**Tethered underwater inspection vehicle with gripper arm**

**Who needs it and why**
- Contractors who inspect ship hulls, dams and fish farms from a quay or small boat.
- They want to look, and to pick up small objects, without sending a diver.

**What it must do**
- Work at 100 m in fresh or sea water, sealed to IP68.
- Pick up 1.5 kg, in pieces up to 80 mm across, at least 700 mm ahead of its bow.
- Keep hold of the arm's position if power fails.
- Travel at 1 m/s.
- Show the pilot the view ahead, straight up, straight down, all round from above, and the grip at work. Bring its own light.
- Float level with the arm stowed, almost weightless in water, and stay upright while it handles the load.

**Size and handling**
- 1350 mm long and 500 mm wide, arm stowed, tether not counted.
- 48 kg in air.
- Stands on deck unaided. Each lifting point takes 500 N.

**Must connect to**
- Our 100 m tether, 9 mm thick, whose pull can reach 785 N.
- Its eight cores: two for 400 V DC, one earth, three for a serial link with its ground, two for a single video picture.
- The surface supply gives 2000 W.

**Volume, cost and maker**
- 120 a year, built about ten a month.
- A middle-priced professional tool: cost matters, but a leak costs more.
- The maker is a small machining and welding shop. It has no press tools or casting patterns, and money for one simple mould at most.

**Design reasoning**

**What the brief comes down to**

100 m is 10 bar; I proof at 15. The arm's hardest case is straight out and level, in air on deck. The tether can pull 785 N. In water the vehicle must weigh what it displaces, so volume and mass are one decision.

**1. Two hulls, with the vertical thrusters between them**

One hull of the same section would be 246 mm across (174 × √2). Two vertical thrusters would then stand beside it, where they control roll but not pitch, and an arm reaching ahead loads pitch. Two 174 mm hulls, 326 apart, leave a 152 mm gap. The 76 mm thruster cans stand in it, 720 apart fore and aft. Two more thrusters under the hulls drive and steer.

**2. Thin shells on rings**

The hulls are stainless steel 316 tube, 1.2 mm thick. By the usual short-tube formula, 2.42E(t/D)^2.5 / (0.93(L/D − 0.45√(t/D))), a bare 720 mm length collapses near 5 bar. Seven welded rings, at most 101 mm apart, raise that to about 37, so the wall yields first, near 28 bar (2 × 1.2 × 200/174 = 2.8 MPa). A plain wall as safe from buckling would be 2.7 mm and add 4.6 kg a hull, high up; the rings weigh 0.45 kg. Two rings lie under each handle's feet.

**3. Ballast low down, paid for in mass**

Hulls and bow tank alone displace 48 litres, and the whole vehicle about 57, so it must weigh about 57 kg. That includes 27 steel slugs, 7.3 kg, in the skids. Smaller hulls without slugs would be lighter, but the slugs give (7.3 − 0.9) × 9.81 × 0.32 = 20 N m of righting moment. The estimated total is only 57 × 9.81 × 0.028 = 16 N m, so without them it would roll over. I accept the mass. The slugs slide on a rod for trim; sea water takes three more a side.

**4. One worm set for three arm joints**

A planetary motor alone would need a further 17:1 stage at the shoulder, and a brake to hold without power. A single-start worm (module 1.5, 18 mm pitch diameter) on a 36-tooth bronze wheel gives the ratio. Its lead angle is atan(1.5/18) = 4.8°, low enough to hold itself in grease. The worm is case-hardened 16MnCr5. At the 65 N m peak the teeth carry 65/0.027 = 2400 N, so two angular contact bearings in tandem take the thrust at each end.

| Axis | Needs | Has |
|---|---|---|
| Shoulder | about 45 N m: 1.5 kg at 0.91 m, plus links estimated at 3.0 and 2.5 kg | 3 × 36 × 0.47 = 51 N m |
| Elbow | about 14 N m | 1 × 36 × 0.47 = 17 N m |
| Yaw | 8 N m: 7 kg, 1 m out, at 7° heel | 17 N m |
| Jaws | 37 N each at friction 0.2 | 65 N at mid-jaw, from 750 N on the rod; about 49 N some 135 mm from the pivot, where the faces stand parallel on an 80 mm piece |
| Bow camera tilt, dome camera pan | seal and cable friction, to be measured | 1 N m each |
| Thrusters | 80 N each, an estimated 0.9 N m at 4000 rpm | 0.9 N m, 375 W |

At the shoulder's peak the 28 × 1.2 upper link tube sees 65 000/649 = 100 MPa. Gear covers, motor tubes and pod bodies on the arm are aluminium 6061-T6, because mass up there costs stability.

**5. Thrusters that fail one at a time**

Each motor lies dry in its own can, 66 mm long; the fairing ahead of it floods. Resin round the cable shuts each can off from the hulls, so a worn shaft seal drowns one motor. The tail cone pushes straight in, so its cable is not wound up.

**6. The tether's pull goes round the thruster**

The towing eye stands behind the aft vertical thruster. Two 3 mm cheeks pass the can and carry the pull to a cross tube between the hulls. With the pull in line with the eye, the highest stress I find is in its 10 mm cross bar: 785 × 48/4/65 = 145 MPa, taken as pinned.

**7. Views, boards and cables**

- A bow camera tilts through 220° between two lamps. A second camera pans under a clear dome. Each arm link carries a camera and lamp pair. A switch picks one picture for the single video pair.
- The port hull holds the 400 to 48 V converter, fuses and thruster drivers; the starboard hull holds control, motor boards and video.
- Thruster cables run inside posts and cross tubes. The arm's loom rises through the hollow yaw spindle, so yaw is limited to one turn.
- Motors, bearings, seals, worm wheels, cameras, lamps, converters and cable penetrators are bought.

**Making it at 120 a year**

- Frame: sawn tube, notched on the mill, TIG-welded. Rails, handles and bow pipes are bent.
- Hull and tank ends: spun. Ribs, cheeks and fork plates: laser-cut.
- Flanges, cans, caps and shafts: turned. Seal and bearing seats in welded units are finished after welding, because the heat moves them.
- Ducts: ASA. At 480 a year of one shape, with 1° draft, they earn the one mould.
- Propellers: printed PA12, 240 of each hand, with no tool.

**Assembly and service**

1. Weld pedestal, gear housings, hull flanges and cans as small units and bore their seats.
2. Join hulls, cross tubes, pedestal and tank; set them on the skids and rails.
3. Proof at 15 bar with the openings blanked, paint, fit penetrators and ballast.
4. Fit the thruster motors as finished cartridges, then ducts and propellers.
5. Lower in the turret, then add upper link, forearm and gripper. Plugs in the stem, base tube and forearm let turret, upper link and gripper come off one by one.
6. Fit bow head and dome, wire the loaded trays as they slide in, bolt on the stern caps, and trim in a tank.

For service, a tray draws out astern once its cap and two screws are off; its leads need 0.7 m of slack for that, which the model's cables don't have yet and which has to be found room for.

**Check against the brief**

The changes still asked for below, to the two driving thrusters and to the hulls' spacing, are not yet in the model that follows. They, room for the trays' slack leads, the pricing and the buyer's answers hold up its release.

- **100 m, IP68:** shells met by calculation; seals to be tested at 15 bar. At that proof the flat 4 mm bulkheads of the thruster cans see the most, 1.24 × 1.5 × (38/4)² = 168 MPa with pinned edges, against 200 of yield. Sea water's corrosion isn't shown to be held off: most of the outer aluminium is anodised and painted, and a zinc anode sits on the starboard skid, but the joints to stainless and the crevices at the seals need a salt-water soak.
- **1.5 kg at 700 mm ahead:** reach met, 789 mm at mid-jaw. Holding the vehicle level there is to be tested: it asks an estimated 65 N of the fore vertical thruster, most of what it has.
- **80 mm objects:** opening met, 92 mm at mid-jaw and 125 at the tips. Grip on smooth ones is to be tested: at mid-jaw the faces then stand open and tend to push the piece out, so it has to be held nearer the tips, where they come parallel.
- **Holds without power:** to be tested, since vibration can make a worm creep.
- **1 m/s:** missed with more than two metres of tether across the flow. The two thrusters give an estimated 160 N; a bluff 0.5 × 0.6 m front needs 150 N. There is little in hand, and the tether's drag comes on top. Two metres of tether across the flow use up the 10 N, and the motors' 0.9 N m is all in use, so these two thrusters need stronger motors, sized by a towing test. Such motors are longer and the cable fills the rest of the 66 mm, so the two cans have to grow astern by as much.
- **Views and light:** met but for part of the round from above, with four cameras and four 20 W lamps. The arm's base hides the bow camera's view straight up until the folded arm is slewed aside. With the shoulder it also hides about 30° of the dome camera's round, off the starboard bow; the buyer has to say whether turning the vehicle to see there is enough.
- **Floats level, almost weightless:** to be tested in the tank.
- **Upright with the load:** missed in some poses. With 1.5 kg straight up it is unstable, so the controller keeps gripping jaws under 950 mm above the skids' soles. 1.5 kg held 1 m sideways makes 15 N m, about all the righting moment, so the arm slews only when folded and works ahead or astern. No thruster corrects roll.
- **Length 1350:** met, about 1328 mm from bow camera to towing eye.
- **Width 500:** missed. It is 500 over the hulls but 524 over their bolted flanges, and the yaw motor's cable loops slightly farther out to starboard. The hulls have to stand 24 mm closer, 302 apart, and that cable has to leave its housing sideways. Between the port flange and the towing cheek that leaves 151 − 99 − 45 = 7 mm, too little for the 9 mm tether, which has to run below the cheek instead. The cable's side outlet, the tether's new path and the way in to the flange nuts beside the cheek have to be worked out first.
- **48 kg:** missed, about 57 kg, for the reason in decision 3. More ballast, with larger hulls to float it, would free the arm but add weight, so the buyer has to say whether this weight and the arm's limits will do.
- **Stands unaided:** met, on two skids 326 apart, 302 once moved.
- **500 N a lifting point:** met by calculation, with a lifter's margin. The handles are 14 × 2 mm tube: a lifting test at 1.5 times, with the load at one point, makes 1.5 × 500 × 201/4/199 = 189 MPa in them, with the feet taken as pinned. A 1.2 mm wall would see 265, over the 200 of yield.
- **785 N tether pull:** eye and frame met by calculation in line with the eye. Pulls across the eye bend it much harder and are to be tested, as is the cable clamp's grip on the tether. For their sake the eye is 14 mm rod: straight across, the sum gives 785 × 100/(2 × 269) = 146 MPa, where 12 mm rod would see 231, over yield. Its legs go through both walls of their root tube, 23.5 mm apart. The nearer wall then takes 785/2 × 123.5/23.5 = 2060 N from each leg, and bears it at 2060/(14 × 1.5) = 98 MPa. A single 1.5 mm wall would shear: 785 × 100/(2 × π × 7² × 1.5) = 170 MPa, where about 115 is yield.
- **Eight cores:** met, all used as given.
- **2000 W:** to be tested, since it hangs on the tether's own loss. With everything at its limit at once, thrusters capped at 32 A, lamps and arm add up to about 1730 W, and the converter loses an estimated 180 W more. That leaves about 90 for the tether. At 5 A it covers 90/25 = 3.6 Ω, so the two power cores have to be measured, and the cap set lower still if they have more. A cap of 35 A would take 3 × 48 = 144 W more, and miss by at least 50 W.
- **Tooling:** met, one mould; the spun ends need only turned formers.
- **Cost:** not costed. The many turned and welded pieces are the risk: they have to be priced, and their hours set against ten vehicles a month, before release.

design.py (build123d, millimetres) builds the pieces and their assembly, and ends with product, the parts list, where each made piece names the folder of its shop programs. Its other words: bodies: what moves as one, the first standing still; joins: how the copies of a body hold; joints: a tree, each at 0 in the pose drawn; loops: pins that close a linkage; couples: gears, screws, belts and cables; cables: drawn only; order: each copy with the way it comes from, and how far; show: about six seconds of the product at work; yearly: how many are made in a year; spec: the ratings, loads, sizes and flows of such a product; drives: what moves each axis; tools: tool points with their payload. Part 1 of 5:

FILE: design.py
"""Tethered twin-hull inspection ROV with a three-axis gripper arm. The bow is at -x, port at -y."""

import math
from collections import defaultdict, namedtuple
from contextlib import contextmanager

from build123d import *


# ---------------------------------------------------------------- main sizes
HULL_D, HULL_WALL, DOME_WALL, STERN_WALL, HULL_SEAL = 174, 1.2, 1.5, 1, 170
HULL_BORE = HULL_D - 2 * HULL_WALL
HULL_Y, HULL_Z = 163, 346
BOW_X, SEAM_X, JOINT_X, STERN_X = 88, 808, 851, 862  # bow dome's centre, flange weld, flange face, stern dome's centre
FLANGE_D, FLANGE_T, FLANGE_PCD, FLANGE_BOLTS = 198, 5, 188, 30
HANDLE_X, DOME_X, TETHER_X, VENT_X = 475, 206, 669, 820
GAUGE_X = 250  # depth gauge under the starboard hull, clear of the propeller's wash
RIB_BORE, RIB_T, RIBS_X, LIMBER_D = 150, 1.5, (185, 280, 374, 475, 576, 648, 740), 6
TANK_RIB_BORE, TANK_RIB_T, TANK_RIBS_Y = 120, 2, (-45, 45)
TUBE_WALL, TOW_WALL = 1.2, 1.5  # the tubes that carry the tether's pull are the thicker
SKID_D, SKID_FROM, SKID_TO = 51, 122, 995
SKID_Z = SKID_D / 2
RAIL_D, RAIL_Z, RAIL_FROM, RAIL_TO = 23, 114, 146, 858
POST_X, HOOP_X, CAN_POSTS_X = 211, 800, (365, 507)
RAIL_TIES_X, SKID_TIES_X = (190, HOOP_X), (RAIL_FROM, 848)
STRIPS_X, STRIP_LEAN = (704, 878), 27
TANK_D, TANK_WALL, TANK_DOME_WALL, TANK_X, TANK_Z, TANK_HALF = 140, 1.2, 1, 20, 166, 135
CAN_D, CAN_LENGTH, BULKHEAD_T, FAIRING_END = 76, 66, 4, 218  # the motor lies dry in a short can; the fairing ahead of it floods
SURGE_X, SURGE_Z = 556, 198  # propeller end of the surge cans
HEAVE_X, HEAVE_Z, STUB_REACH = (132, 852), 363, 72  # propeller end of the heave cans
LEAD_OUT = SURGE_X - CAN_POSTS_X[1]  # the motor cable leaves each can this far from its propeller end
CROSS_X, CROSS_Z = (HEAVE_X[0] + STUB_REACH, HEAVE_X[1] - STUB_REACH), HEAVE_Z - LEAD_OUT
TOW_X, TOW_Z, TOW_RISE, TOW_LENGTH, TOW_HALF, TOW_D = HEAVE_X[1] + STUB_REACH, 338, 43, 158, 24, 14
YAW_X, PEDESTAL_D, PEDESTAL_FLOOR, PEDESTAL_TOP, YAW_WORM_Z = -76, 83, 280, 446, 379
TABLE_D, TABLE_PCD, TABLE_SCREWS = 112, 100, 8
PIPE_D, PIPE_Z, PIPE_SWEEP, PIPE_FLANGE_AT, PIPE_CORNER_AT = 22, 215, 11, 41, 124
BASE_D, BASE_Z, BASE_FROM, BASE_TO = 55, 508, -191, -43
MODULE, TEETH, WORM_D, BACKLASH = 1.5, 36, 18, 0.15  # one worm set for yaw, shoulder and elbow
CENTRES, LEAD = (MODULE * TEETH + WORM_D) / 2, math.pi * MODULE
SHOULDER_X, UPPER_LINK, FOREARM, JAW_LENGTH = 12, 451, 361, 174
SHOULDER_ANGLE, FOREARM_ANGLE, JAW_ANGLE = 64, -45, 19
JAW_OPEN, CRANK, CRANK_SHUT, LINK, SCREW_PITCH = 21, 15, 50, 25, 1.25
TILT_X, TILT_Z, TILT_ANGLE = -180, 349, 6
POD_SPACING, LAMP_Y = 56, 52
GROMMET_HOLE, GROMMET_PANELS, DRAIN_D = 12, {"Hull grommet": 1.6, "Can grommet": 2.8}, 4
TRAY_Z, TRAY_T, TRAY_HALF, TRAY_FROM, TRAY_TO = -43, 1.5, 52, 144, 804  # electronics trays

X, Y, Z, O = Vector(1, 0, 0), Vector(0, 1, 0), Vector(0, 0, 1), Vector()
UP = (Align.CENTER, Align.CENTER, Align.MIN)
PITCH = {2.5: 0.45, 3: 0.5, 4: 0.7, 5: 0.8, 6: 1, 8: 1.25, 10: 1, 12: 1.5, 16: 1.5}  # fine from M10 up


# ---------------------------------------------------------------- drawing tools
def sin(a):
    return math.sin(math.radians(a))


def cos(a):
    return math.cos(math.radians(a))


def polar(r, a, z=0):
    return Vector(r * cos(a), r * sin(a), z)


def at(origin, z=Z, x=None):
    """The place of a piece whose own Z and X point these ways."""
    z = Vector(z).normalized()
    x = Vector(x) if x is not None else X if abs(z.X) < 0.9 else Y
    return Plane(origin, x_dir=(x - z * x.dot(z)).normalized(), z_dir=z).location


def point(place, *xyz):
    return (place * Pos(*xyz)).position


def way(place, *xyz):
    return (point(place, *xyz) - place.position).normalized()


class M(float):
    """The major diameter of a thread, of pitch 1 unless another is given. A stretch of a section between two such corners is threaded."""

    def __new__(cls, d, pitch=1):
        size = super().__new__(cls, d)
        size.pitch = pitch
        return size


Arc = namedtuple("Arc", "r")  # between two corners of a section; a negative radius is hollow
Corner = namedtuple("Corner", "d z r")
Hole = namedtuple("Hole", "at into d depth tap sink ream", defaults=(0, 0, False))  # tap: length of thread
Turned = namedtuple("Turned", "section holes", defaults=((),))  # section: corners (diameter, z) or (diameter, z, chamfer)
Cope = namedtuple("Cope", "at along d")  # the tube that another one is notched to fit
Strut = namedtuple("Strut", "d start end copes wall", defaults=(TUBE_WALL,))
Bent = namedtuple("Bent", "d points radius wall", defaults=(TUBE_WALL,))


def corners(section):
    """The section anticlockwise, outside rising, with its chamfers cut; r is the arc that leads to a corner."""
    plain = [p for p in section if not isinstance(p, Arc)]
    if sum(a[0] * b[1] - b[0] * a[1] for a, b in zip(plain, plain[1:] + plain[:1])) < 0:
        section, plain = section[::-1], plain[::-1]
    arcs = [section[k - 1].r if isinstance(section[k - 1], Arc) else 0 for k, p in enumerate(section) if not isinstance(p, Arc)]
    out = []
    for k, (p, r) in enumerate(zip(plain, arcs)):
        for q in (plain[k - 1], plain[(k + 1) % len(plain)]) if len(p) > 2 else (p,):
            share = p[2] / math.hypot((q[0] - p[0]) / 2, q[1] - p[1]) if q is not p else 0
            d, z = p[0] if q[0] == p[0] else p[0] + (q[0] - p[0]) * share, p[1] + (q[1] - p[1]) * share
            if not out or (d, z) != out[-1][:2]:
                out.append(Corner(d, z, r))
            elif isinstance(d, M):
                out[-1] = out[-1]._replace(d=d)
    return out


def half_section(section):
    run = corners(section)
    with BuildSketch(Plane.XZ) as half:
        with BuildLine():
            for a, b in zip(run[-1:] + run, run):
                ends = (a.d / 2, a.z), (b.d / 2, b.z)
                RadiusArc(*ends, -b.r) if b.r else Line(*ends)
        make_face()
    return half.sketch


def tap_drill(d):
    return round(d - PITCH[d] + 0.001, 2 if d < 3 else 1)


def drill(holes):
    """Cuts holes in the piece being built. A blind thread ends in a short run of the tap drill."""
    for h in holes:
        with Locations(at(h.at, h.into)):
            Cylinder(h.d / 2, h.tap or h.depth, align=UP, mode=Mode.SUBTRACT)
            if 0 < h.tap < h.depth:
                Cylinder(tap_drill(h.d) / 2, h.depth, align=UP, mode=Mode.SUBTRACT)
            if h.sink:
                Cone(h.sink / 2, h.d / 2, (h.sink - h.d) / 2, align=UP, mode=Mode.SUBTRACT)


def bolt_circle(pcd, angles, z, into, *sizes, **more):
    angles = [360 / angles * (k + 0.5) for k in range(angles)] if isinstance(angles, int) else angles
    return [Hole(polar(pcd / 2, a, z), into, *sizes, **more) for a in angles]


def radial(d, angle, z, *sizes, **more):
    return Hole(polar(d / 2, angle, z), -polar(1, angle), *sizes, **more)


def threads(piece):
    run = corners(piece.section) if piece.section else []
    turned_on = [{"male": b.z > a.z, "d": float(a.d), "pitch": a.d.pitch, "from": [0, 0, a.z], "to": [0, 0, b.z]}
                 for a, b in zip(run[-1:] + run, run) if isinstance(a.d, M) and isinstance(b.d, M) and a.d == b.d]
    return turned_on + [{"male": False, "d": h.d, "pitch": PITCH[h.d], "from": list(h.at), "to": list(h.at + h.into * h.tap)} for h in piece.holes if h.tap]


def turned(piece):
    with BuildPart() as part:
        revolve(half_section(piece.section), Axis.Z)
        drill(piece.holes)
    return part.part


def ring(outside, bore, z0, z1, c=0.3):
    return [(outside, z0, c), (outside, z1, c), (bore, z1, c), (bore, z0, c)]


CORD, GLAND_DEPTH, GLAND_WIDTH = 1.5, 1.25, 2  # O-ring cord and its groove: 17 % squeeze, 71 % fill
PLUG_LENGTH, RING_AT = 12, 2.5


def groove(d, z, way=1, inside=False):
    """An O-ring groove centred on z, met going this way along the axis."""
    root = round(d * 2) / 2 + 2 * GLAND_DEPTH * (1 if inside else -1)
    a, b = z - way * GLAND_WIDTH / 2, z + way * GLAND_WIDTH / 2
    return [(d, a), (root, a), (root, b), (d, b)]


def plug(bore, m, z, way):
    """A sealed screw-in end from its shoulder at z: land with an O-ring groove, relief, fine thread."""
    land = bore - 0.1
    return [(land, z), *groove(land, z + way * RING_AT, way), (land, z + way * 5, 0.3), (m - 1.5, z + way * 5), (m - 1.5, z + way * 7),
            (M(m), z + way * 7), (M(m), z + way * PLUG_LENGTH, 0.7)]


def socket(bore, m, z, way, core=None):
    """The mouth that takes such a plug: seal bore with a lead-in, thread, core."""
    return [(bore, z, 0.5), (bore, z + way * 6), (M(m), z + way * 6), (M(m), z + way * 13.5), (core or m - 1, z + way * 13.5)]


def side_of(v, side):
    """A point or direction given for the port side, on that side (-1 port, 1 starboard)."""
    v = Vector(v)
    return Vector(v.X, -side * v.Y, v.Z)


def strut_place(s, side=-1):
    run, lean = side_of(s.end, side) - side_of(s.start, side), side_of(s.copes[0].along, side)
    return at(side_of(s.start, side), lean - run * lean.dot(run) / run.dot(run), run)


def own_copes(s):
    back = strut_place(s).inverse()
    return [Cope(point(back, *c.at), way(back, *c.along), c.d) for c in s.copes]


def strut(s, holes=()):
    """A tube along X, notched to the tubes that it meets."""
    with BuildPart() as tube:
        with BuildSketch(Plane.YZ):
            Circle(s.d / 2)
            Circle(s.d / 2 - s.wall, mode=Mode.SUBTRACT)
        extrude(amount=(Vector(s.end) - Vector(s.start)).length)
        for c in own_copes(s):
            with Locations(at(c.at, c.along)):
                Cylinder(c.d / 2, 400, mode=Mode.SUBTRACT)
        add(tube.solids().sort_by(SortBy.VOLUME)[-1], mode=Mode.REPLACE)
        drill(holes)
    return tube.part


def straight(d, wall, length, holes=()):
    with BuildPart() as tube:
        with BuildSketch(Plane.YZ):
            Circle(d / 2)
            Circle(d / 2 - wall, mode=Mode.SUBTRACT)
        extrude(amount=length)
        drill(holes)
    return tube.part


def bent(b):
    with BuildPart() as tube:
        with BuildLine() as path:
            FilletPolyline(*b.points, radius=b.radius)
        with BuildSketch(Plane(b.points[0], z_dir=Vector(b.points[1]) - Vector(b.points[0]))):
            Circle(b.d / 2)
            Circle(b.d / 2 - b.wall, mode=Mode.SUBTRACT)
        sweep(path=path.wire())
    return tube.part


def dome(d, wall, holes=()):
    return turned(Turned([(d, 0), Arc(d / 2), (0, d / 2), (0, d / 2 - wall), Arc(wall - d / 2), (d - 2 * wall, 0)], holes))


# ---------------------------------------------------------------- hulls
def hull_hole(x, outward, d):
    return Hole(Vector(x - BOW_X, 0, 0) + outward * (HULL_D / 2 + 0.5), -outward, d, 6)


def hull_holes(side):
    drop = (CROSS_Z - HULL_Z) / (HULL_D / 2)
    inboard = Vector(0, -side * math.sqrt(1 - drop ** 2), drop)
    both = [hull_hole(CAN_POSTS_X[1], -Z, GROMMET_HOLE), *(hull_hole(x, inboard, 18) for x in CROSS_X)]  # cable ways
    return both + ([hull_hole(DOME_X, Z, 26), hull_hole(TETHER_X, Z, 22)] if side < 0 else [hull_hole(GAUGE_X, -Z, 18)])


def make_port_hull_tube():
    return straight(HULL_D, HULL_WALL, SEAM_X - BOW_X, hull_holes(-1))


def make_starboard_hull_tube():
    return straight(HULL_D, HULL_WALL, SEAM_X - BOW_X, hull_holes(1))


BOW_CENTRE, YAW_AXIS = Vector(BOW_X, -HULL_Y, HULL_Z), Vector(YAW_X, 0, 0)
PIPE_WAY = polar(1, PIPE_SWEEP - 90)
PIPE_CORNER = YAW_AXIS + Z * PIPE_Z + PIPE_WAY * PIPE_CORNER_AT
NOSE_WAYS = {-1: [Vector(-cos(24), sin(24), sin(4)).normalized()],  # the starboard ones, for the yaw motor's cable and the arm's loom
             1: [Vector(-cos(35), sin(35), -sin(27)).normalized(), Vector(-cos(70), -sin(70), -sin(33)).normalized()]}


def bow_place(side):
    return at(side_of(BOW_CENTRE, side), -X, Z)


def bow_holes(side):
    back = bow_place(side).inverse()
    return [Hole(w * (HULL_D / 2 + 0.5), -w, 22, 6) for w in (way(back, *out) for out in NOSE_WAYS[side])]


def make_port_bow_dome():
    return dome(HULL_D, DOME_WALL, bow_holes(-1))


def make_starboard_bow_dome():
    return dome(HULL_D, DOME_WALL, bow_holes(1))


def make_stern_dome():
    return dome(HULL_D, STERN_WALL)


HULL_CORD, HULL_RING_ROOT, HULL_RINGS_AT = 3.5, HULL_SEAL - 5.6, (-5.5, -13.5)  # two O-rings a cap
CAP_BORE, NECK_BORE, SEAL_LENGTH = 161, 171, 20
# The neck keeps the girth weld well away from the seal bore, which is finished once the vent's boss is welded in.
HULL_FLANGE = Turned([(HULL_D, SEAM_X - JOINT_X), (HULL_D, -FLANGE_T), (FLANGE_D, -FLANGE_T, 0.5), (FLANGE_D, 0, 0.5), (HULL_SEAL, 0, 1), (HULL_SEAL, -SEAL_LENGTH), (NECK_BORE, -SEAL_LENGTH - 1), (NECK_BORE, SEAM_X - JOINT_X)],
                     [*bolt_circle(FLANGE_PCD, FLANGE_BOLTS, 0, -Z, 4.5, FLANGE_T), radial(HULL_D, 180, VENT_X - JOINT_X, 18, 5)])
CAP_RING = Turned([(HULL_SEAL - 0.15, -19, 1),
                   *[p for z in HULL_RINGS_AT[::-1] for p in ((HULL_SEAL - 0.15, z - 2.5), (HULL_RING_ROOT, z - 2.5), (HULL_RING_ROOT, z + 2.5), (HULL_SEAL - 0.15, z + 2.5))],
                   (HULL_SEAL - 0.15, 0), (FLANGE_D, 0, 0.5), (FLANGE_D, FLANGE_T, 0.5), (HULL_D, FLANGE_T), (HULL_D, STERN_X - JOINT_X),
                   (NECK_BORE, STERN_X - JOINT_X), (NECK_BORE, FLANGE_T), (CAP_BORE, -1), (CAP_BORE, -19, 0.5)],
                  bolt_circle(FLANGE_PCD, FLANGE_BOLTS, FLANGE_T, -Z, 4.5, FLANGE_T))


def make_hull_rib():
    with BuildPart() as rib:
        with BuildSketch():
            Circle(HULL_BORE / 2 - 0.1)
            Circle(RIB_BORE / 2, mode=Mode.SUBTRACT)
            with Locations((0, -HULL_BORE / 2)):  # lets bilge water run to the leak probe
                Circle(LIMBER_D / 2, mode=Mode.SUBTRACT)
        extrude(amount=RIB_T)
    return rib.part


RIB_EAR, EAR_OVERLAP, EAR_GAP = 8, 8, 1


def make_front_rib():
    """Its two ears reach over the tray's edges and hold its nose down"""
    with BuildPart() as rib:
        add(make_hull_rib())
        with BuildSketch():
            with Locations((0, TRAY_Z + EAR_GAP + RIB_EAR / 2)):
                Rectangle(HULL_D, RIB_EAR)
                Rectangle(2 * (TRAY_HALF - EAR_OVERLAP), RIB_EAR, mode=Mode.SUBTRACT)
            Circle(RIB_BORE / 2 + 1, mode=Mode.INTERSECT)
        extrude(amount=RIB_T)
    return rib.part


def make_hull_flange():
    return turned(HULL_FLANGE)


def make_cap_ring():
    return turned(CAP_RING)


HANDLE = Bent(14, [(-109, 0, -10), (-57, 0, 52), (57, 0, 52), (109, 0, -10)], 28, 2)


def make_handle():
    with BuildPart() as handle:
        add(bent(HANDLE))
        split(bisect_by=Plane.XY)  # both feet are milled to sit on the hull's crown
    return handle.part


GLAND_BOSS = Turned([(17.9, 0, 0.5), (17.9, 10, 0.3), (M(12, 1.5), 10, 0.3), (M(12, 1.5), 0)])
NOSE_BOSS = Turned([(21.9, 0, 0.5), (21.9, 14, 0.3), (M(16, 1.5), 14, 0.3), (M(16, 1.5), 0)])
TIE_BOSS = Turned([(11.9, 0, 0.5), (11.9, 22, 0.3), (M(8, 1.25), 22, 0.3), (M(8, 1.25), 12), (6.8, 12), (6.8, 0)])
BOSSES = {"Gland boss": GLAND_BOSS, "Nose boss": NOSE_BOSS, "Tie boss": TIE_BOSS}


def make_gland_boss():
    return turned(GLAND_BOSS)


def make_nose_boss():
    return turned(NOSE_BOSS)


def make_tie_boss():
    return turned(TIE_BOSS)


TETHER_Z, ELBOW_R = 483, 25
TETHER_ELBOW = Bent(21.9, [(0, 0, HULL_Z + HULL_BORE / 2 - 1 - TETHER_Z), (0, 0, 0), (ELBOW_R + 6, 0, 0)], ELBOW_R, 1.5)
TETHER_ADAPTER = Turned([(34, 0, 2), (34, 33, 0.5), (M(24, 1.5), 33, 0.3), (M(24, 1.5), 19), (22.5, 19), (22.5, 12), (18, 12, 1), (18, 6, 0.4), (22.1, 6), (22.1, 0, 0.3)])


def make_tether_adapter():
    return turned(TETHER_ADAPTER)


# The clear dome
DOME_SEAT, DOME_FLOOR, PAN_FACE, DOME_FLUTES = 12, 10, 62, 24
TOWER_SCREWS, TOWER_LEAD = (60, 180, 300), polar(22, 0, DOME_FLOOR)
DOME_SKIRT_D, DOME_SKIRT_WALL = 74, 2.5
DOME_BOSS = Turned([(DOME_SKIRT_D, -9), (DOME_SKIRT_D, DOME_SEAT, 0.3), *plug(66, 64, DOME_SEAT, 1), (58, DOME_SEAT + PLUG_LENGTH, 0.3), (58, DOME_FLOOR), (24, DOME_FLOOR), (24, 6),
                    (DOME_SKIRT_D - 2 * DOME_SKIRT_WALL, 6), (DOME_SKIRT_D - 2 * DOME_SKIRT_WALL, -9)],
                   [*bolt_circle(46, TOWER_SCREWS, DOME_FLOOR, -Z, 3, 4, tap=4), Hole(TOWER_LEAD, -Z, 6, 4)])
DOME_SADDLE = Cope(Vector(0, 0, -HULL_D / 2), X, HULL_D)
CLEAR_DOME = Turned([(78, DOME_SEAT, 0.5), (78, 30), (66, 39), (59, 82), Arc(26), (22, 104), (22, 116, 2), (0, 116), (0, 99), (26, 99), Arc(-22), (50, 82), (57, 38), (63, 30),
                     *socket(66, 64, DOME_SEAT, 1)[::-1]])
FLUTE_D, FLUTE_AT, FLUTE_FROM = 8, 41.5, 19
SMALL_MOTOR_SCREWS = 17, 4  # circle and number on the 22 mm gear motors
PAN_TOWER = Turned([(54, DOME_FLOOR, 0.5), (54, DOME_FLOOR + 4, 0.5), (37, DOME_FLOOR + 4), (37, PAN_FACE + 3, 1), (12.1, PAN_FACE + 3), (12.1, PAN_FACE), (23, PAN_FACE), (23, DOME_FLOOR, 0.5)],
                   [*bolt_circle(*SMALL_MOTOR_SCREWS, PAN_FACE + 3, -Z, 2.7, 3), *bolt_circle(46, TOWER_SCREWS, DOME_FLOOR + 4, -Z, 3.4, 4), Hole(TOWER_LEAD + Z * 4, -Z, 6, 4)])
PAN_HUB = Turned([(16, 6.5, 0.3), (16, 14, 0.3), (4.6, 14), (4.6, 16), (M(6), 16), (M(6), 22, 0.6), (0, 22), (0, 12.2), (4.03, 12.2), (4.03, 6.5, 0.3)], [radial(16, 0, 9.5, 3, 6.6, tap=6.6)])


def make_dome_boss():
    with BuildPart() as boss:
        add(turned(DOME_BOSS))
        with Locations(at(DOME_SADDLE.at, DOME_SADDLE.along)):
            Cylinder(DOME_SADDLE.d / 2, 100, mode=Mode.SUBTRACT)
    return boss.part


def make_clear_dome():
    with BuildPart() as clear:
        add(turned(CLEAR_DOME))
        with BuildSketch(Plane.XY.offset(FLUTE_FROM)):
            with PolarLocations(FLUTE_AT, DOME_FLUTES):
                Circle(FLUTE_D / 2)
        extrude(amount=20, mode=Mode.SUBTRACT)
    return clear.part


def make_pan_tower():
    return turned(PAN_TOWER)


def make_pan_hub():
    return turned(PAN_HUB)


# ---------------------------------------------------------------- frame, given for the port side
def port(x, z):
    return Vector(x, -HULL_Y, z)


ON_HULL, ON_SKID, ON_RAIL, ON_SURGE_CAN = Cope(port(0, HULL_Z), X, HULL_D), Cope(port(0, SKID_Z), X, SKID_D), Cope(port(0, RAIL_Z), X, RAIL_D), Cope(port(0, SURGE_Z), X, CAN_D)


def near(cope, x):
    return cope._replace(at=cope.at + X * x)


def upright(d, x, low, high):
    return Strut(d, low.at + X * x, high.at + X * x, [near(low, x), near(high, x)])


def tie(d, x, z, cope):
    """A tube across the vehicle, between a port member and its starboard twin."""
    return Strut(d, port(x, z), Vector(x, HULL_Y, z), [near(cope, x), near(cope._replace(at=side_of(cope.at, 1)), x)])


def onto_bow(start, d):
    """Where a square-cut tube from start, aimed at the bow dome's centre, sits on the dome."""
    return BOW_CENTRE + (start - BOW_CENTRE).normalized() * math.sqrt((HULL_D / 2) ** 2 - (d / 2 - TUBE_WALL) ** 2)


MID_LEG = upright(21, CAN_POSTS_X[1], ON_SKID, ON_RAIL)
LOWER_POST = upright(18, CAN_POSTS_X[0], ON_RAIL, ON_SURGE_CAN)
UPPER_POST = upright(18, CAN_POSTS_X[0], ON_SURGE_CAN, ON_HULL)
FRONT_POST = upright(20, POST_X, ON_RAIL, ON_HULL)
DIAGONAL = Strut(19, port(POST_X, RAIL_Z), port(92, 276), [near(ON_RAIL, POST_X), Cope(port(POST_X, RAIL_Z), Z, FRONT_POST.d), near(ON_HULL, BOW_X)])
SKID_TIE = tie(25, SKID_TIES_X[0], SKID_Z, ON_SKID)
RAIL_TIE = tie(18, RAIL_TIES_X[0], RAIL_Z, ON_RAIL)
RAIL_TIE_HOLES = [Hole(Vector(HULL_Y, -RAIL_TIE.d / 2, 0), Y, 12, 6)]  # a boss vents each tie while it is welded, and is plugged afterwards
CROSS_TUBE = tie(25, CROSS_X[0], CROSS_Z, ON_HULL)._replace(start=Vector(CROSS_X[0], 60 - HULL_Y, CROSS_Z), end=Vector(CROSS_X[0], HULL_Y - 60, CROSS_Z), wall=TOW_WALL)
STUB = Strut(22, O, X * STUB_REACH, [Cope(O, Z, CAN_D), Cope(X * STUB_REACH, Y, CROSS_TUBE.d)], TOW_WALL)
CROSS_TUBE_HOLES = [Hole(Vector(HULL_Y - 60, 0, -CROSS_TUBE.d / 2), Z, STUB.d - 2 * TOW_WALL, 8)]
ON_PEDESTAL = Cope(YAW_AXIS + Z * HULL_Z, Z, PEDESTAL_D)
BRACE_WAY, BRACE_Z = (BOW_CENTRE - ON_PEDESTAL.at).normalized(), 412
LOWER_BRACE = Strut(20, ON_PEDESTAL.at, onto_bow(ON_PEDESTAL.at, 20), [ON_PEDESTAL])
UPPER_BRACE = Strut(20, YAW_AXIS + Z * BRACE_Z, port(BOW_X, BRACE_Z) - BRACE_WAY * 35, [ON_PEDESTAL, Cope(BOW_CENTRE, BRACE_WAY.cross(Z), HULL_D)])
TANK_FOOT = Vector(TANK_X, -105, TANK_Z)
TANK_STRUT = Strut(20, TANK_FOOT, onto_bow(TANK_FOOT, 20), [Cope(TANK_FOOT, Y, TANK_D)])
STEM_D = 26
TEE_ARM = Strut(PIPE_D, O, X * (PIPE_FLANGE_AT - 2), [Cope(O, Z, STEM_D)])
TOW_BAR = Strut(10, Vector(112, -TOW_HALF, 0), Vector(112, TOW_HALF, 0), [Cope(Vector(112, y, 0), X, TOW_D) for y in (-TOW_HALF, TOW_HALF)])


def make_mid_leg():
    return strut(MID_LEG)


def make_lower_post():
    return strut(LOWER_POST)


def make_upper_post():
    return strut(UPPER_POST)


def make_front_post():
    return strut(FRONT_POST)


def make_diagonal():
    return strut(DIAGONAL)


def make_skid_tie():
    return strut(SKID_TIE, SKID_TIE_HOLES)


def make_rail_tie():
    return strut(RAIL_TIE, RAIL_TIE_HOLES)


def make_cross_tube():
    return strut(CROSS_TUBE, CROSS_TUBE_HOLES)


def make_stub():
    return strut(STUB)


def make_lower_brace():
    return strut(LOWER_BRACE)


def make_upper_brace():
    return strut(UPPER_BRACE)


def make_tank_strut():
    return strut(TANK_STRUT)


def make_tee_arm():
    return strut(TEE_ARM)


def make_tow_bar():
    return strut(TOW_BAR)


STRIP_SCREWS, STRIP_AT, CAP_SCREW_AT, PILOT, SKID_DRAINS_X = (-8, 8), 23.5, 7, 2.3, (140, 760, 975)
SKID_TIE_HOLES = [Hole(Vector(HULL_Y + s, 0, -SKID_TIE.d / 2), Z, PILOT, 3) for s in STRIP_SCREWS]
ANODE_X, ANODE_LENGTH, ANODE_SIDE, ANODE_SCREWS = 520, 150, 20, (-50, 50)  # outboard on the starboard skid, for the aluminium caps and covers


def strip_way(side):
    return Vector(0, side * cos(STRIP_LEAN), sin(STRIP_LEAN))


def skid_holes(side):
    def hole(x, outward, *sizes, **more):
        return Hole(X * (x - SKID_FROM) + outward * SKID_D / 2, -outward, *sizes, **more)
    floods = [*(hole(x, Z, 16, 5) for x in (RAIL_FROM, RAIL_TO)), *(hole(x, -Y * side, 20, 6) for x in SKID_TIES_X), *(hole(x, -Z, DRAIN_D, 3) for x in SKID_DRAINS_X)]  # the skids, their ties and the rails flood and drain
    return [*floods, *(hole(x, strip_way(side), 3.4, 3) for x in (SKID_FROM + CAP_SCREW_AT, SKID_TO - CAP_SCREW_AT)),
            *(hole(x + s, strip_way(side), PILOT, 3) for x in STRIPS_X for s in STRIP_SCREWS), *(hole(ANODE_X + s, Y, PILOT, 3) for s in ANODE_SCREWS if side > 0)]


def make_port_skid():
    return straight(SKID_D, TUBE_WALL, SKID_TO - SKID_FROM, skid_holes(-1))


def make_starboard_skid():
    return straight(SKID_D, TUBE_WALL, SKID_TO - SKID_FROM, skid_holes(1))


# Ballast in the skids keeps the weight under the buoyancy. It is moved along its rod to trim the vehicle level
SLUG_D, SLUG_LENGTH, ROD_HOLE, ROD_SOCKET = 47, 20, 6.5, 17
SLUGS = {-1: [(5, 725), (6, 475)], 1: [(4, 895), (7, 725), (5, 585)]}  # stacks from astern, between the strips' screws: number, and x of the first. For fresh water; sea water takes three more a side
BALLAST_ROD = SKID_TO - SKID_FROM + 2 * ROD_SOCKET  # cut to fit between the caps
BALLAST_SLUG = Turned(ring(SLUG_D, ROD_HOLE, 0, SLUG_LENGTH, 0.7))
SKID_CAP = Turned([(47.6, -12, 1), (47.6, 0), (SKID_D, 0), Arc(SKID_Z), (8, 25.2), (0, 25.2), (0, ROD_SOCKET), (ROD_HOLE, ROD_SOCKET), (ROD_HOLE, 12), (32, 12), (32, -12, 0.5)], [radial(47.6, 0, -CAP_SCREW_AT, 3, 9, tap=9)])
SKID_STRIP = Turned([(0, -86), (10, -86), Arc(10), (30, -76), (30, 76), Arc(10), (10, 86), (0, 86)],
                     [h for s in STRIP_SCREWS for h in (radial(30, 0, s, 8, 5), radial(20, 0, s, 3.4, 10))])
STRIP_COVE = Cope(-X * STRIP_AT, Z, SKID_D)
BUMPER = Turned([(0, -110), (6, -110), Arc(7), (20, -103), (20, 103), Arc(7), (6, 110), (0, 110)], [h for s in STRIP_SCREWS for h in (radial(20, 0, s, 8, 9), radial(2, 0, s, 3.4, 12))])


def make_ballast_slug():
    return turned(BALLAST_SLUG)


def make_skid_cap():
    return turned(SKID_CAP)


def make_rubbing_strip():
    with BuildPart() as strip:
        add(turned(SKID_STRIP))
        with Locations(STRIP_COVE.at):
            Cylinder(STRIP_COVE.d / 2, 200, mode=Mode.SUBTRACT)
    return strip.part


def make_bumper():
    return turned(BUMPER)


RAIL = Bent(RAIL_D, [(x, 0, z) for x, z in ((0, -67), (0, 0), (RAIL_TO - RAIL_FROM, 0), (RAIL_TO - RAIL_FROM, -67))], 35)
RAIL_COPES = [Cope(Vector(x, 0, SKID_Z - RAIL_Z), X, SKID_D) for x in (0, RAIL_TO - RAIL_FROM)]
RAIL_VENTS = [Hole(Vector(x - RAIL_FROM, 0, RAIL_D / 2), -Z, 3, 3) for x in (260, 740)]
HOOP_D, HOOP_R, HOOP_SEAT = 14, 28, 1.3
HOOP_RISE = HULL_Z - RAIL_Z + HOOP_R - math.sqrt(((HULL_D + HOOP_D) / 2 + HOOP_R - HOOP_SEAT) ** 2 - HOOP_R ** 2)  # the hulls sit in seats on its shoulders
HOOP = Bent(HOOP_D, [(-HULL_Y, 8, 0), (-HULL_Y, HOOP_RISE, 0), (HULL_Y, HOOP_RISE, 0), (HULL_Y, 8, 0)], HOOP_R, 2)
HOOP_COPES = [Cope(Vector(y, z, 0), Z, d) for z, d in ((0, RAIL_D), (HULL_Z - RAIL_Z, HULL_D)) for y in (-HULL_Y, HULL_Y)]
PIPE_START, PIPE_END = PIPE_CORNER + PIPE_WAY * (PIPE_FLANGE_AT + 3 - PIPE_CORNER_AT), onto_bow(PIPE_CORNER, PIPE_D)
PIPE_BEND = PIPE_WAY.get_angle(PIPE_END - PIPE_CORNER)
BOW_PIPE = Bent(PIPE_D, [-X * (PIPE_CORNER - PIPE_START).length, O, polar((PIPE_END - PIPE_CORNER).length, PIPE_BEND)], 33)
PIPE_VENT = Hole(BOW_PIPE.points[2] - polar(24, PIPE_BEND, PIPE_D / 2), Z, 3, PIPE_D)  # the pipes flood: they brace the stem, and open into neither it nor the hulls


def make_rail():
    with BuildPart() as rail:
        add(bent(RAIL))
        for c in RAIL_COPES:
            with Locations(at(c.at, c.along)):
                Cylinder(c.d / 2, 40, mode=Mode.SUBTRACT)
        drill(RAIL_VENTS)
    return rail.part


def make_hoop():
    with BuildPart() as hoop:
        add(bent(HOOP))
        for c in HOOP_COPES:
            with Locations(c.at):
                Cylinder(c.d / 2, 40, mode=Mode.SUBTRACT)
    return hoop.part


def make_bow_pipe():
    with BuildPart() as pipe:
        add(bent(BOW_PIPE))
        drill([PIPE_VENT])
    return pipe.part


# Two cheeks, one each side of the aft heave thruster, carry the tether's pull from the tow root to the cross tube
CHEEK_Y, CHEEK_T, CHEEK_ENDS, CHEEK_WINDOW, CHEEK_RUN = 42, 3, (22, 18), (80, 16), Vector(TOW_X - CROSS_X[1], 0, TOW_Z - CROSS_Z)
TOW_ROOT_LENGTH = 2 * (CHEEK_Y + CHEEK_T + 3)
TOW_TAIL = CROSS_TUBE.d / 2 + 1.5  # the eye's legs pass through both walls of the root, and are welded to each
TOW_ROOT_HOLES = [Hole(Vector(TOW_ROOT_LENGTH / 2 + y, 0, CROSS_TUBE.d / 2), -Z, TOW_D + 0.2, CROSS_TUBE.d + 1) for y in (-TOW_HALF, TOW_HALF)]


def make_tow_eye():
    with BuildPart() as eye:
        with BuildLine() as path:
            Line((-TOW_TAIL, -TOW_HALF), (TOW_LENGTH - TOW_HALF, -TOW_HALF))
            CenterArc((TOW_LENGTH - TOW_HALF, 0), TOW_HALF, -90, 180)
            Line((TOW_LENGTH - TOW_HALF, TOW_HALF), (-TOW_TAIL, TOW_HALF))
        with BuildSketch(Plane.YZ.offset(-TOW_TAIL)):
            with Locations((-TOW_HALF, 0)):
                Circle(TOW_D / 2)
        sweep(path=path.wire())
    return eye.part


def make_tow_root():
    return straight(CROSS_TUBE.d, TOW_WALL, TOW_ROOT_LENGTH, TOW_ROOT_HOLES)


def make_tow_cheek():
    eyes = (0, 0), (CHEEK_RUN.length, 0)
    lean = math.degrees(math.acos((CHEEK_ENDS[0] - CHEEK_ENDS[1]) / CHEEK_RUN.length))
    with BuildPart() as cheek:
        with BuildSketch():
            with BuildLine():
                fore, aft = CenterArc(eyes[0], CHEEK_ENDS[0], lean, 360 - 2 * lean), CenterArc(eyes[1], CHEEK_ENDS[1], -lean, 2 * lean)
                Line(fore @ 1, aft @ 0)
                Line(aft @ 1, fore @ 0)
            make_face()
            with Locations(*eyes):
                Circle(CROSS_TUBE.d / 2 + 0.15, mode=Mode.SUBTRACT)
            with Locations((CHEEK_RUN.length / 2, 0)):
                SlotOverall(*CHEEK_WINDOW, mode=Mode.SUBTRACT)
        extrude(amount=CHEEK_T)
    return cheek.part


def make_tank_rib():
    with BuildPart() as rib:
        with BuildSketch():
            Circle(TANK_D / 2 - TANK_WALL - 0.1)
            Circle(TANK_RIB_BORE / 2, mode=Mode.SUBTRACT)
        extrude(amount=TANK_RIB_T)
    return rib.part


def make_tank_tube():
    return straight(TANK_D, TANK_WALL, 2 * TANK_HALF)


def make_tank_dome():
    return dome(TANK_D, TANK_DOME_WALL)


# ---------------------------------------------------------------- thrusters
# The tail cone pushes straight in, so that its cable isn't wound up. Its O-ring passes the wider mouth untouched, and three thread-locked screws stand flush in the rim as pegs.
CAN_MOUTH, CAN_SEAL, CAN_BORE, CAN_RIM_D, CAN_RIM, CAN_RING_AT, CAN_SEAL_END, CAN_PEGS = 73.5, 72.5, 72, 77.5, 7, -12, -17, (60, 180, 300)
STATOR_D, STATOR_AT, STACK, ROTOR_BORE = 60, -26, 20, 13
STATOR_SEAT, ROTOR_SEAT, SEAT_6900 = STATOR_D - 0.09, ROTOR_BORE + 0.03, 21.99  # press fits: the stator, the rotor on its ground seat, and the outer ring of a ball bearing 6900
PLATE_AT, FRONT_BEARING_AT, NECK_END, DUCT_SEAT = -33, 34, 68, 52
DUCT_D, DUCT_FROM, DUCT_TO, DUCT_RIB, PROP_D, PROP_FROM, PROP_TO = 96, 59, 116, 52.5, 88, 74, 96
PLATE_SCREWS, FLOAT = (65, 3), 0.2  # the shaft's end play
THRUSTER_CAN = Turned([(CAN_D, -CAN_LENGTH), (CAN_D, -CAN_RIM), (CAN_RIM_D, -CAN_RIM, 0.3), (CAN_RIM_D, 0, 0.3), (CAN_MOUTH, 0, 0.5), (CAN_MOUTH, -CAN_RIM - 1), (CAN_SEAL, -CAN_RIM - 2.5),
                       (CAN_SEAL, CAN_SEAL_END), (CAN_BORE, CAN_SEAL_END), (CAN_BORE, -CAN_LENGTH)],
                      [radial(CAN_D, 0, -LEAD_OUT, GROMMET_HOLE, 4), *(radial(CAN_RIM_D, a, -CAN_RIM / 2, 3.1, 3) for a in CAN_PEGS)])
FAIRING_FROM, FAIRING_WALL, NOSE_SPIGOT, NOSE_SCREW, DUCT_SCREW_Z = CAN_LENGTH + BULKHEAD_T, 1, 73.6, 5, DUCT_SEAT + 3.5
FAIRING_HOLES = [*(radial(CAN_D, a, -FAIRING_FROM - 6, 5, 3) for a in (0, 180)), radial(CAN_D, 90, NOSE_SCREW - FAIRING_END, 3.4, 3)]  # vent, drain and the nose cone's screw
TAIL_CONE = Turned([(70, PLATE_AT, 0.5), (70, CAN_SEAL_END + 1), (CAN_SEAL - 0.1, CAN_SEAL_END + 1, 0.5), *groove(CAN_SEAL - 0.1, CAN_RING_AT), (CAN_SEAL - 0.1, -CAN_RIM), (CAN_MOUTH - 0.1, -CAN_RIM, 0.3), (CAN_MOUTH - 0.1, 0),
                    (CAN_D, 0, 0.3), (CAN_D, 3), Arc(-55), (28, 34), (28, DUCT_SEAT), (26, DUCT_SEAT),
                    (26, DUCT_SCREW_Z - 1.75), (25, DUCT_SCREW_Z - 1.75), (25, DUCT_SCREW_Z + 1.75), (26, DUCT_SCREW_Z + 1.75), (26, NECK_END, 0.5),
                    (22, NECK_END, 0.5), (22, NECK_END - 14), (18, NECK_END - 14), (18, FRONT_BEARING_AT + 6), (SEAT_6900, FRONT_BEARING_AT + 6), (SEAT_6900, FRONT_BEARING_AT - 1), (23, FRONT_BEARING_AT - 3), (23, 18), (57, 0),
                    (57, STATOR_AT + STACK), (STATOR_SEAT, STATOR_AT + STACK), (STATOR_SEAT, PLATE_AT, 0.5)],
                   [*bolt_circle(*PLATE_SCREWS, PLATE_AT, Z, 2.5, 8, tap=6), *(radial(CAN_MOUTH - 0.1, a, -CAN_RIM / 2, 3, 6.5, tap=5) for a in CAN_PEGS)])
NOSE_CONE = Turned([(NOSE_SPIGOT, -10, 0.7), (NOSE_SPIGOT, 0), (CAN_D, 0, 0.3), (CAN_D, 3), Arc(90), (7, 30), (DRAIN_D, 30), (DRAIN_D, 20), (26, 20), (64, 2), (64, -10, 0.5)], [radial(NOSE_SPIGOT, 270, -NOSE_SCREW, 3, 5, tap=5)])
BEARING_PLATE = Turned([(28, -9, 1), (28, -4), (70, -4, 0.5), (70, 0, 0.3), (STATOR_SEAT - 0.05, 0), (STATOR_SEAT - 0.05, STATOR_AT - PLATE_AT, 0.3), (57, STATOR_AT - PLATE_AT), (57, 0), (SEAT_6900, 0, 0.3), (SEAT_6900, -6), (18, -6), (18, -9)],
                       [*bolt_circle(*PLATE_SCREWS, -4, Z, 2.7, 4), Hole(polar(21, 180, -4), Z, 9, 4)])
# A cross pin drives the propeller by a slot in its hub, at 9 MPa under the peak torque. The seat ends short of the hub, so that the nut clamps it between two washers.
PROP_WASHER, PROP_PIN, PROP_PIN_LENGTH, PROP_SEAT = 1.6, 3, 20, 7.95
PROP_SHOULDER, PROP_SEAT_END, PROP_PIN_Z = PROP_FROM - PROP_WASHER, PROP_TO - 1, PROP_FROM + 2.5
PROP_SHAFT = Turned([(0, PLATE_AT - 6), (10, PLATE_AT - 6, 0.5), (10, PLATE_AT), (ROTOR_SEAT, PLATE_AT, 0.3), (ROTOR_SEAT, STATOR_AT + STACK + 2), (15, STATOR_AT + STACK + 2), (15, FRONT_BEARING_AT - 3),
                     (13, FRONT_BEARING_AT - 3), (13, FRONT_BEARING_AT - FLOAT), (10, FRONT_BEARING_AT - FLOAT), (10, PROP_SHOULDER, 0.3), (PROP_SEAT, PROP_SHOULDER), (PROP_SEAT, PROP_SEAT_END, 0.3),
                     (4.6, PROP_SEAT_END), (4.6, PROP_SEAT_END + 1.5), (M(6), PROP_SEAT_END + 1.5), (M(6), PROP_TO + 10.5, 0.6), (0, PROP_TO + 10.5)],
                    [radial(PROP_SEAT, 0, PROP_PIN_Z, PROP_PIN - 0.03, PROP_SEAT, ream=True)])
GUARD_Z, GUARD_T, GUARD_D, GUARD_BARS, GUARD_SCREW_Z, GUARD_TAB = DUCT_TO + 5, 2, 100, (-23, 0, 23), DUCT_TO - 10, 22
DUCT_STRUTS, DUCT_WALL, DRAFT = (0, 120, 240), 2.5, 1
DUCT_HOLES = [*(radial(2 * DUCT_RIB, a, GUARD_SCREW_Z, 4, 4.5) for a in (90, 270)), *(radial(35, a, DUCT_SCREW_Z, 4, 5) for a in (90, 270))]  # for heat-set inserts M3


def make_thruster_can():
    return turned(THRUSTER_CAN)


def make_bulkhead():
    with BuildPart() as bulkhead:
        with BuildSketch():
            Circle(CAN_D / 2)
        extrude(amount=BULKHEAD_T)
    return bulkhead.part


def make_fairing():
    with BuildPart() as fairing:
        with BuildSketch(Plane.XY.offset(-FAIRING_END)):
            Circle(CAN_D / 2)
            Circle(CAN_D / 2 - FAIRING_WALL, mode=Mode.SUBTRACT)
        extrude(amount=FAIRING_END - FAIRING_FROM)
        drill(FAIRING_HOLES)
    return fairing.part


def make_tail_cone():
    return turned(TAIL_CONE)


def make_nose_cone():
    return turned(NOSE_CONE)


def make_bearing_plate():
    return turned(BEARING_PLATE)


def make_propeller_shaft():
    return turned(PROP_SHAFT)


def duct_moulding():
    length, hub = DUCT_TO - DUCT_FROM, 35
    front = DUCT_D - 2 * length * math.tan(math.radians(DRAFT))
    with BuildPart() as duct:
        revolve(half_section([(front, DUCT_FROM, 1), (DUCT_D, DUCT_TO), (DUCT_D - 2 * DUCT_WALL, DUCT_TO), (front - 2 * DUCT_WALL, DUCT_FROM)]), Axis.Z)
        revolve(half_section([(hub - 0.2, DUCT_SEAT, 0.5), (hub, DUCT_FROM), (hub - 0.2, NECK_END, 0.5), (26.3, NECK_END), (26.1, DUCT_FROM), (26.3, DUCT_SEAT, 0.5)]), Axis.Z)
        with BuildSketch(Plane.XY.offset(DUCT_FROM)):
            with PolarLocations(31, len(DUCT_STRUTS), DUCT_STRUTS[0]):
                Rectangle(30, 3.5)
        extrude(amount=NECK_END - DUCT_FROM - 1, taper=DRAFT)
        for width, outside, depth, mode in ((10, DUCT_RIB, length - 2, Mode.ADD), (5, DUCT_RIB - 4, length - 5, Mode.SUBTRACT)):  # two ribs, cored from inside, take the guard's screws
            inside = DUCT_D / 2 - (2.3 if mode == Mode.ADD else 6)
            with BuildSketch(Plane.XY.offset(DUCT_TO)):
                with PolarLocations((outside + inside) / 2, 2, 90):
                    RectangleRounded(outside - inside, width, 1)
            extrude(amount=-depth, taper=DRAFT, mode=mode)
    return duct.part


def make_duct():
    with BuildPart() as duct:
        add(duct_moulding())
        drill(DUCT_HOLES)
    return duct.part


BLADE, PROP_PITCH, BLADES = [(8, 22, 4), (18, 28, 3.4), (28, 34, 2.8), (37, 32, 2.2), (PROP_D / 2, 18, 1.8)], 62, 3  # radius, chord, thickness


def make_left_propeller():
    with BuildPart() as blade:
        for r, chord, thick in BLADE:
            with BuildSketch(Plane.YZ.offset(r)):
                with Locations((0, (PROP_FROM + PROP_TO) / 2)):
                    Ellipse(chord / 2, thick / 2, rotation=-math.degrees(math.atan(PROP_PITCH / (2 * math.pi * r))))
        loft()
        Cylinder(PROP_D / 2 - 0.2, 400, mode=Mode.INTERSECT)
    with BuildPart() as screw:
        revolve(half_section([(0, PROP_FROM), (25, PROP_FROM, 0.5), (25, PROP_TO, 1.5), (0, PROP_TO)]), Axis.Z)
        with PolarLocations(0, BLADES):
            add(blade.part)
        with BuildSketch(Plane.XY.offset(PROP_FROM)):
            Circle(4.1)
        extrude(amount=PROP_TO - PROP_FROM, mode=Mode.SUBTRACT)
        with Locations((0, 0, PROP_FROM)):
            Box(PROP_PIN_LENGTH + 0.6, PROP_PIN + 0.1, PROP_PIN_Z + PROP_PIN / 2 + 0.5 - PROP_FROM, align=UP, mode=Mode.SUBTRACT)
    return screw.part


def make_right_propeller():
    with BuildPart() as screw:
        add(make_left_propeller())
        mirror(about=Plane.XZ, mode=Mode.REPLACE)
    return screw.part


def guard_plan(reach):
    """Ring, bars and the two tabs out to reach."""
    with BuildSketch() as plan:
        Circle(GUARD_D / 2)
        Circle(GUARD_D / 2 - 4, mode=Mode.SUBTRACT)
        for x in GUARD_BARS:
            with Locations((x, 0)):
                Rectangle(3, 2 * math.sqrt((GUARD_D / 2 - 2) ** 2 - x * x))
        with Locations((0, (reach + GUARD_D / 2 - 3) / 2), (0, -(reach + GUARD_D / 2 - 3) / 2)):
            Rectangle(12, reach - GUARD_D / 2 + 3)
    return plan.sketch


def make_guard():
    with BuildPart() as guard:
        extrude(guard_plan(DUCT_RIB - GUARD_T), GUARD_T)
        with BuildSketch(Plane.YZ) as tabs:
            for grow, mode in ((GUARD_T, Mode.ADD), (0, Mode.SUBTRACT)):
                with Locations((0, grow - 50)):
                    RectangleRounded(2 * (DUCT_RIB + grow), 100, GUARD_T + grow, mode=mode)
            Rectangle(2 * (DUCT_RIB - GUARD_T), 300, mode=Mode.SUBTRACT)
            Rectangle(300, 2 * GUARD_TAB, mode=Mode.INTERSECT)
        extrude(amount=6, both=True)
        drill([Hole(Vector(0, -60, GUARD_SCREW_Z - GUARD_Z), Y, 3.4, 120)])
    return guard.part

# ---------------------------------------------------------------- worm set
# A case-hardened worm is lapped to a bought, throated bronze wheel. At 65 N m its teeth carry 2400 N: by DIN 3996 that is 516 MPa on the flanks and 64 of shear
# at the roots, where 520 and 100 are allowed for 25000 hours. Two 7900 bearings in tandem at each end share the thrust.
WORM_TUBE_D, BELL_D, BELL_AT, WORM_END, WORM_BEARING, WORM_SEAT, TANG_FROM, TANG_TO, TANG = 28, 35, -66, 48, 20, 32, -41, -46.5, 3.9
JOINT_SEAL, JOINT_THREAD, CAP_SEAL, CAP_RING_AT = 32, 30, 25, WORM_END - 3
NOTCH_LENGTH, NOTCH_FLOOR = 39, 6.6
WORM_TUBE = Turned([(BELL_D, BELL_AT, 0.3), (BELL_D, -46), (WORM_TUBE_D, -43), (WORM_TUBE_D, WORM_END, 0.3), (CAP_SEAL, WORM_END, 0.5), (CAP_SEAL, 42), (M(24), 42), (M(24), 35), (23, 35), (23, 34), (SEAT_6900, 33), (SEAT_6900, -WORM_SEAT),
                    (19, -WORM_SEAT), (19, -WORM_SEAT - 7), (16, -WORM_SEAT - 7), (16, -49), (JOINT_THREAD - 1, -49), *socket(JOINT_SEAL, JOINT_THREAD, BELL_AT, 1)[::-1]])
WORM_CAP = Turned([(21.9, WORM_SEAT, 0.5), (21.9, 36), (M(24), 36, 0.7), (M(24), 40.5), (22.5, 40.5), (22.5, 42.5), (CAP_SEAL - 0.1, 42.5, 0.3), *groove(CAP_SEAL - 0.1, CAP_RING_AT), (CAP_SEAL - 0.1, WORM_END + 0.3),
                   (WORM_TUBE_D + 1, WORM_END + 0.3), (WORM_TUBE_D + 1, WORM_END + 2.5, 0.7), (0, WORM_END + 2.5), (0, 43), (16, 43), (16, WORM_SEAT + 2), (18, WORM_SEAT + 1), (18, WORM_SEAT)],
                  bolt_circle(16, 2, WORM_END + 2.5, -Z, 3, 3.5))  # screwed in until the worm has no end play; its head stays clear, and its thread dry
WORM_FACE, WORM_TIP, WORM_ROOT = 13, WORM_D + 2 * MODULE, WORM_D - 2.4 * MODULE
WORM = Turned([(0, TANG_TO), (10, TANG_TO, 0.7), (10, -WORM_BEARING), (13, -WORM_BEARING), (13, -WORM_FACE), (WORM_TIP, -WORM_FACE), (WORM_TIP, WORM_FACE), (13, WORM_FACE), (13, WORM_BEARING), (10, WORM_BEARING),
               (10, WORM_SEAT, 0.5), (0, WORM_SEAT)])
WORM_GAP = LEAD / 2 - 2.4 * MODULE * math.tan(math.radians(20))  # width of the thread's floor
WHEEL_D, WHEEL_FACE, WHEEL_HUB, WHEEL_HUB_D, WHEEL_RIM_D, WHEEL_WEB = 57.8, 15, 20, 33, 44, 6
KEY, KEY_LENGTH, KEY_FLOOR, KEY_TOP = 6, 18, 6.5, 12.8
LONG_KEY_SEAT = WHEEL_HUB + KEY  # at shoulder and elbow a square-ended key bears over the whole hub
MOTOR_FACES = {6: BELL_AT - 4, 8: BELL_AT - 8}  # by the motor's shaft diameter
# An Oldham coupling: a bronze disc floats between the slot of the motor's hub and, at right angles to it, the worm's tang. It takes 0.5 of offset any way, where the fits add up to 0.3.
SLOT, SLOT_FROM, COUPLING_END, COUPLING_SCREW, DISC_D, DISC_PLAY = 4, -53.5, -49.5, -59, 14, 0.25
COUPLING_DISC = Turned([(0, SLOT_FROM + DISC_PLAY), (DISC_D, SLOT_FROM + DISC_PLAY, 0.3), (DISC_D, TANG_FROM - DISC_PLAY, 0.3), (0, TANG_FROM - DISC_PLAY)])


def coupling_of(shaft):
    return Turned(ring(15, shaft + 0.03, MOTOR_FACES[shaft] + 3.5, COUPLING_END), [radial(15, 0, COUPLING_SCREW, 4, 5.5, tap=5.5)])


def make_worm_tube():
    with BuildPart() as tube:
        add(turned(WORM_TUBE))
        with Locations((NOTCH_FLOOR + WORM_TUBE_D / 2, 0)):  # the wheel reaches in through this notch
            Box(WORM_TUBE_D, WORM_TUBE_D, NOTCH_LENGTH, mode=Mode.SUBTRACT)
    return tube.part


def make_worm_cap():
    return turned(WORM_CAP)


def make_worm():
    top = WORM_TIP / 2 + 0.2
    wide = WORM_GAP / 2 + (top - WORM_ROOT / 2) * math.tan(math.radians(20))
    with BuildPart() as turn:
        with BuildLine() as path:
            Helix(LEAD, LEAD, WORM_D / 2)
        with BuildSketch(Plane.XZ):
            Polygon((WORM_ROOT / 2, -WORM_GAP / 2), (top, -wide), (top, wide), (WORM_ROOT / 2, WORM_GAP / 2), align=None)
        sweep(path=path.wire(), is_frenet=True)
    with BuildPart() as worm:
        add(turned(WORM))
        for k in range(-4, 4):
            with Locations((0, 0, k * LEAD)):
                add(turn.part, mode=Mode.SUBTRACT)
        with Locations((0, TANG / 2 + 3, TANG_TO), (0, -TANG / 2 - 3, TANG_TO)):
            Box(12, 6, TANG_FROM - TANG_TO, align=UP, mode=Mode.SUBTRACT)
    return worm.part


def wheel_teeth():
    """The involute outline, with a tooth on +X."""
    pitch, tip, root = MODULE * TEETH / 2, WHEEL_D / 2, MODULE * (TEETH / 2 - 1.25)
    base = pitch * cos(20)

    def half(r):
        roll = lambda q: math.degrees(math.sqrt(max(q * q / base ** 2 - 1, 0)) - math.acos(min(base / q, 1)))
        return math.degrees((LEAD / 2 - BACKLASH) / 2 / pitch) + roll(pitch) - roll(r)

    with BuildSketch() as teeth:
        with BuildLine():
            for k in range(TEETH):
                a = 360 / TEETH * k
                rise, fall = ([polar(r, a + s * half(r)) for r in (root, pitch, tip)] for s in (-1, 1))
                ThreePointArc(*rise)
                Line(rise[2], fall[2])
                ThreePointArc(*fall[::-1])
                Line(fall[0], polar(root, a + 360 / TEETH - half(root)))
        make_face()
    return teeth.sketch


def make_worm_wheel():
    twist = math.degrees(WHEEL_FACE * MODULE / WORM_D / (MODULE * TEETH / 2))
    with BuildPart() as wheel:
        loft([Pos(0, 0, s * WHEEL_FACE / 2) * Rot(0, 0, s * twist / 2) * wheel_teeth() for s in (-1, 1)], ruled=True)
        Torus(CENTRES, WORM_D / 2 - MODULE, mode=Mode.SUBTRACT)
        with Locations((0, 0, (WHEEL_WEB + WHEEL_FACE) / 2), (0, 0, -(WHEEL_WEB + WHEEL_FACE) / 2)):
            Cylinder(WHEEL_RIM_D / 2, WHEEL_FACE, mode=Mode.SUBTRACT)
        revolve(half_section([(0, -WHEEL_HUB / 2), (WHEEL_HUB_D, -WHEEL_HUB / 2, 0.5), (WHEEL_HUB_D, WHEEL_HUB / 2, 0.5), (0, WHEEL_HUB / 2)]), Axis.Z)
        revolve(half_section([(0, -WHEEL_HUB / 2), (21, -WHEEL_HUB / 2), (20, 0.5 - WHEEL_HUB / 2), (20, WHEEL_HUB / 2 - 0.5), (21, WHEEL_HUB / 2), (0, WHEEL_HUB / 2)]), Axis.Z, mode=Mode.SUBTRACT)
        Box(KEY_TOP, KEY, 2 * WHEEL_HUB, align=(Align.MIN, Align.CENTER, Align.CENTER), mode=Mode.SUBTRACT)
    return wheel.part


def coupling(shaft):
    with BuildPart() as sleeve:
        add(turned(coupling_of(shaft)))
        with Locations((0, 0, SLOT_FROM)):
            Box(SLOT, 20, 20, align=UP, mode=Mode.SUBTRACT)
    return sleeve.part


def make_coupling_disc():
    with BuildPart() as disc:
        add(turned(COUPLING_DISC))
        with Locations((0, 0, TANG_TO - DISC_PLAY)):
            Box(20, SLOT, 20, align=UP, mode=Mode.SUBTRACT)
        with Locations((TANG / 2 + 5, 0, SLOT_FROM), (-TANG / 2 - 5, 0, SLOT_FROM)):
            Box(10, 20, COUPLING_END + DISC_PLAY - SLOT_FROM, align=UP, mode=Mode.SUBTRACT)
    return disc.part


def make_small_coupling():
    return coupling(6)


def make_large_coupling():
    return coupling(8)


def keyseat(z, length=KEY_LENGTH):
    with BuildSketch(Plane.YZ.offset(KEY_FLOOR)) as seat:
        with Locations((0, z)):
            SlotOverall(length, KEY, rotation=90)
    return seat.sketch


MOTOR_TUBE_END, YAW_TUBE_END = BELL_AT - 160, BELL_AT - 135  # the elbow's reaches deep into the sleeve


def motor_tube(end, mouth):
    return Turned([(BELL_D, end, 0.7), (BELL_D, BELL_AT, 0.3), *plug(JOINT_SEAL, JOINT_THREAD, BELL_AT, 1), (16.1, BELL_AT + PLUG_LENGTH), (16.1, MOTOR_FACES[6]), (30, MOTOR_FACES[6]), *mouth],
                  bolt_circle(22, 4, BELL_AT + PLUG_LENGTH, -Z, 3.2, 16))


MOTOR_TUBE, YAW_MOTOR_TUBE = motor_tube(MOTOR_TUBE_END, [(30, MOTOR_TUBE_END, 0.5)]), motor_tube(YAW_TUBE_END, socket(JOINT_SEAL, 31, YAW_TUBE_END, 1)[::-1])
# A key carries the link's twist from the elbow's motor tube into the sleeve, at 60 MPa under the yaw's peak. The dog points of the sleeve's two bolts only keep the tube from being drawn out.
LINK_KEY, LINK_KEY_HIGH, LINK_KEY_LENGTH, LINK_KEY_AT, LINK_KEY_ANGLE, LINK_KEY_FLOOR = 5, 3, 25, BELL_AT - 126, 90, BELL_D / 2 - 1.5
DOG_D, DOG_LENGTH = 4, 3
DIMPLES = [radial(BELL_D, a, BELL_AT - 119, DOG_D + 0.2, 1.5) for a in (0, 180)]
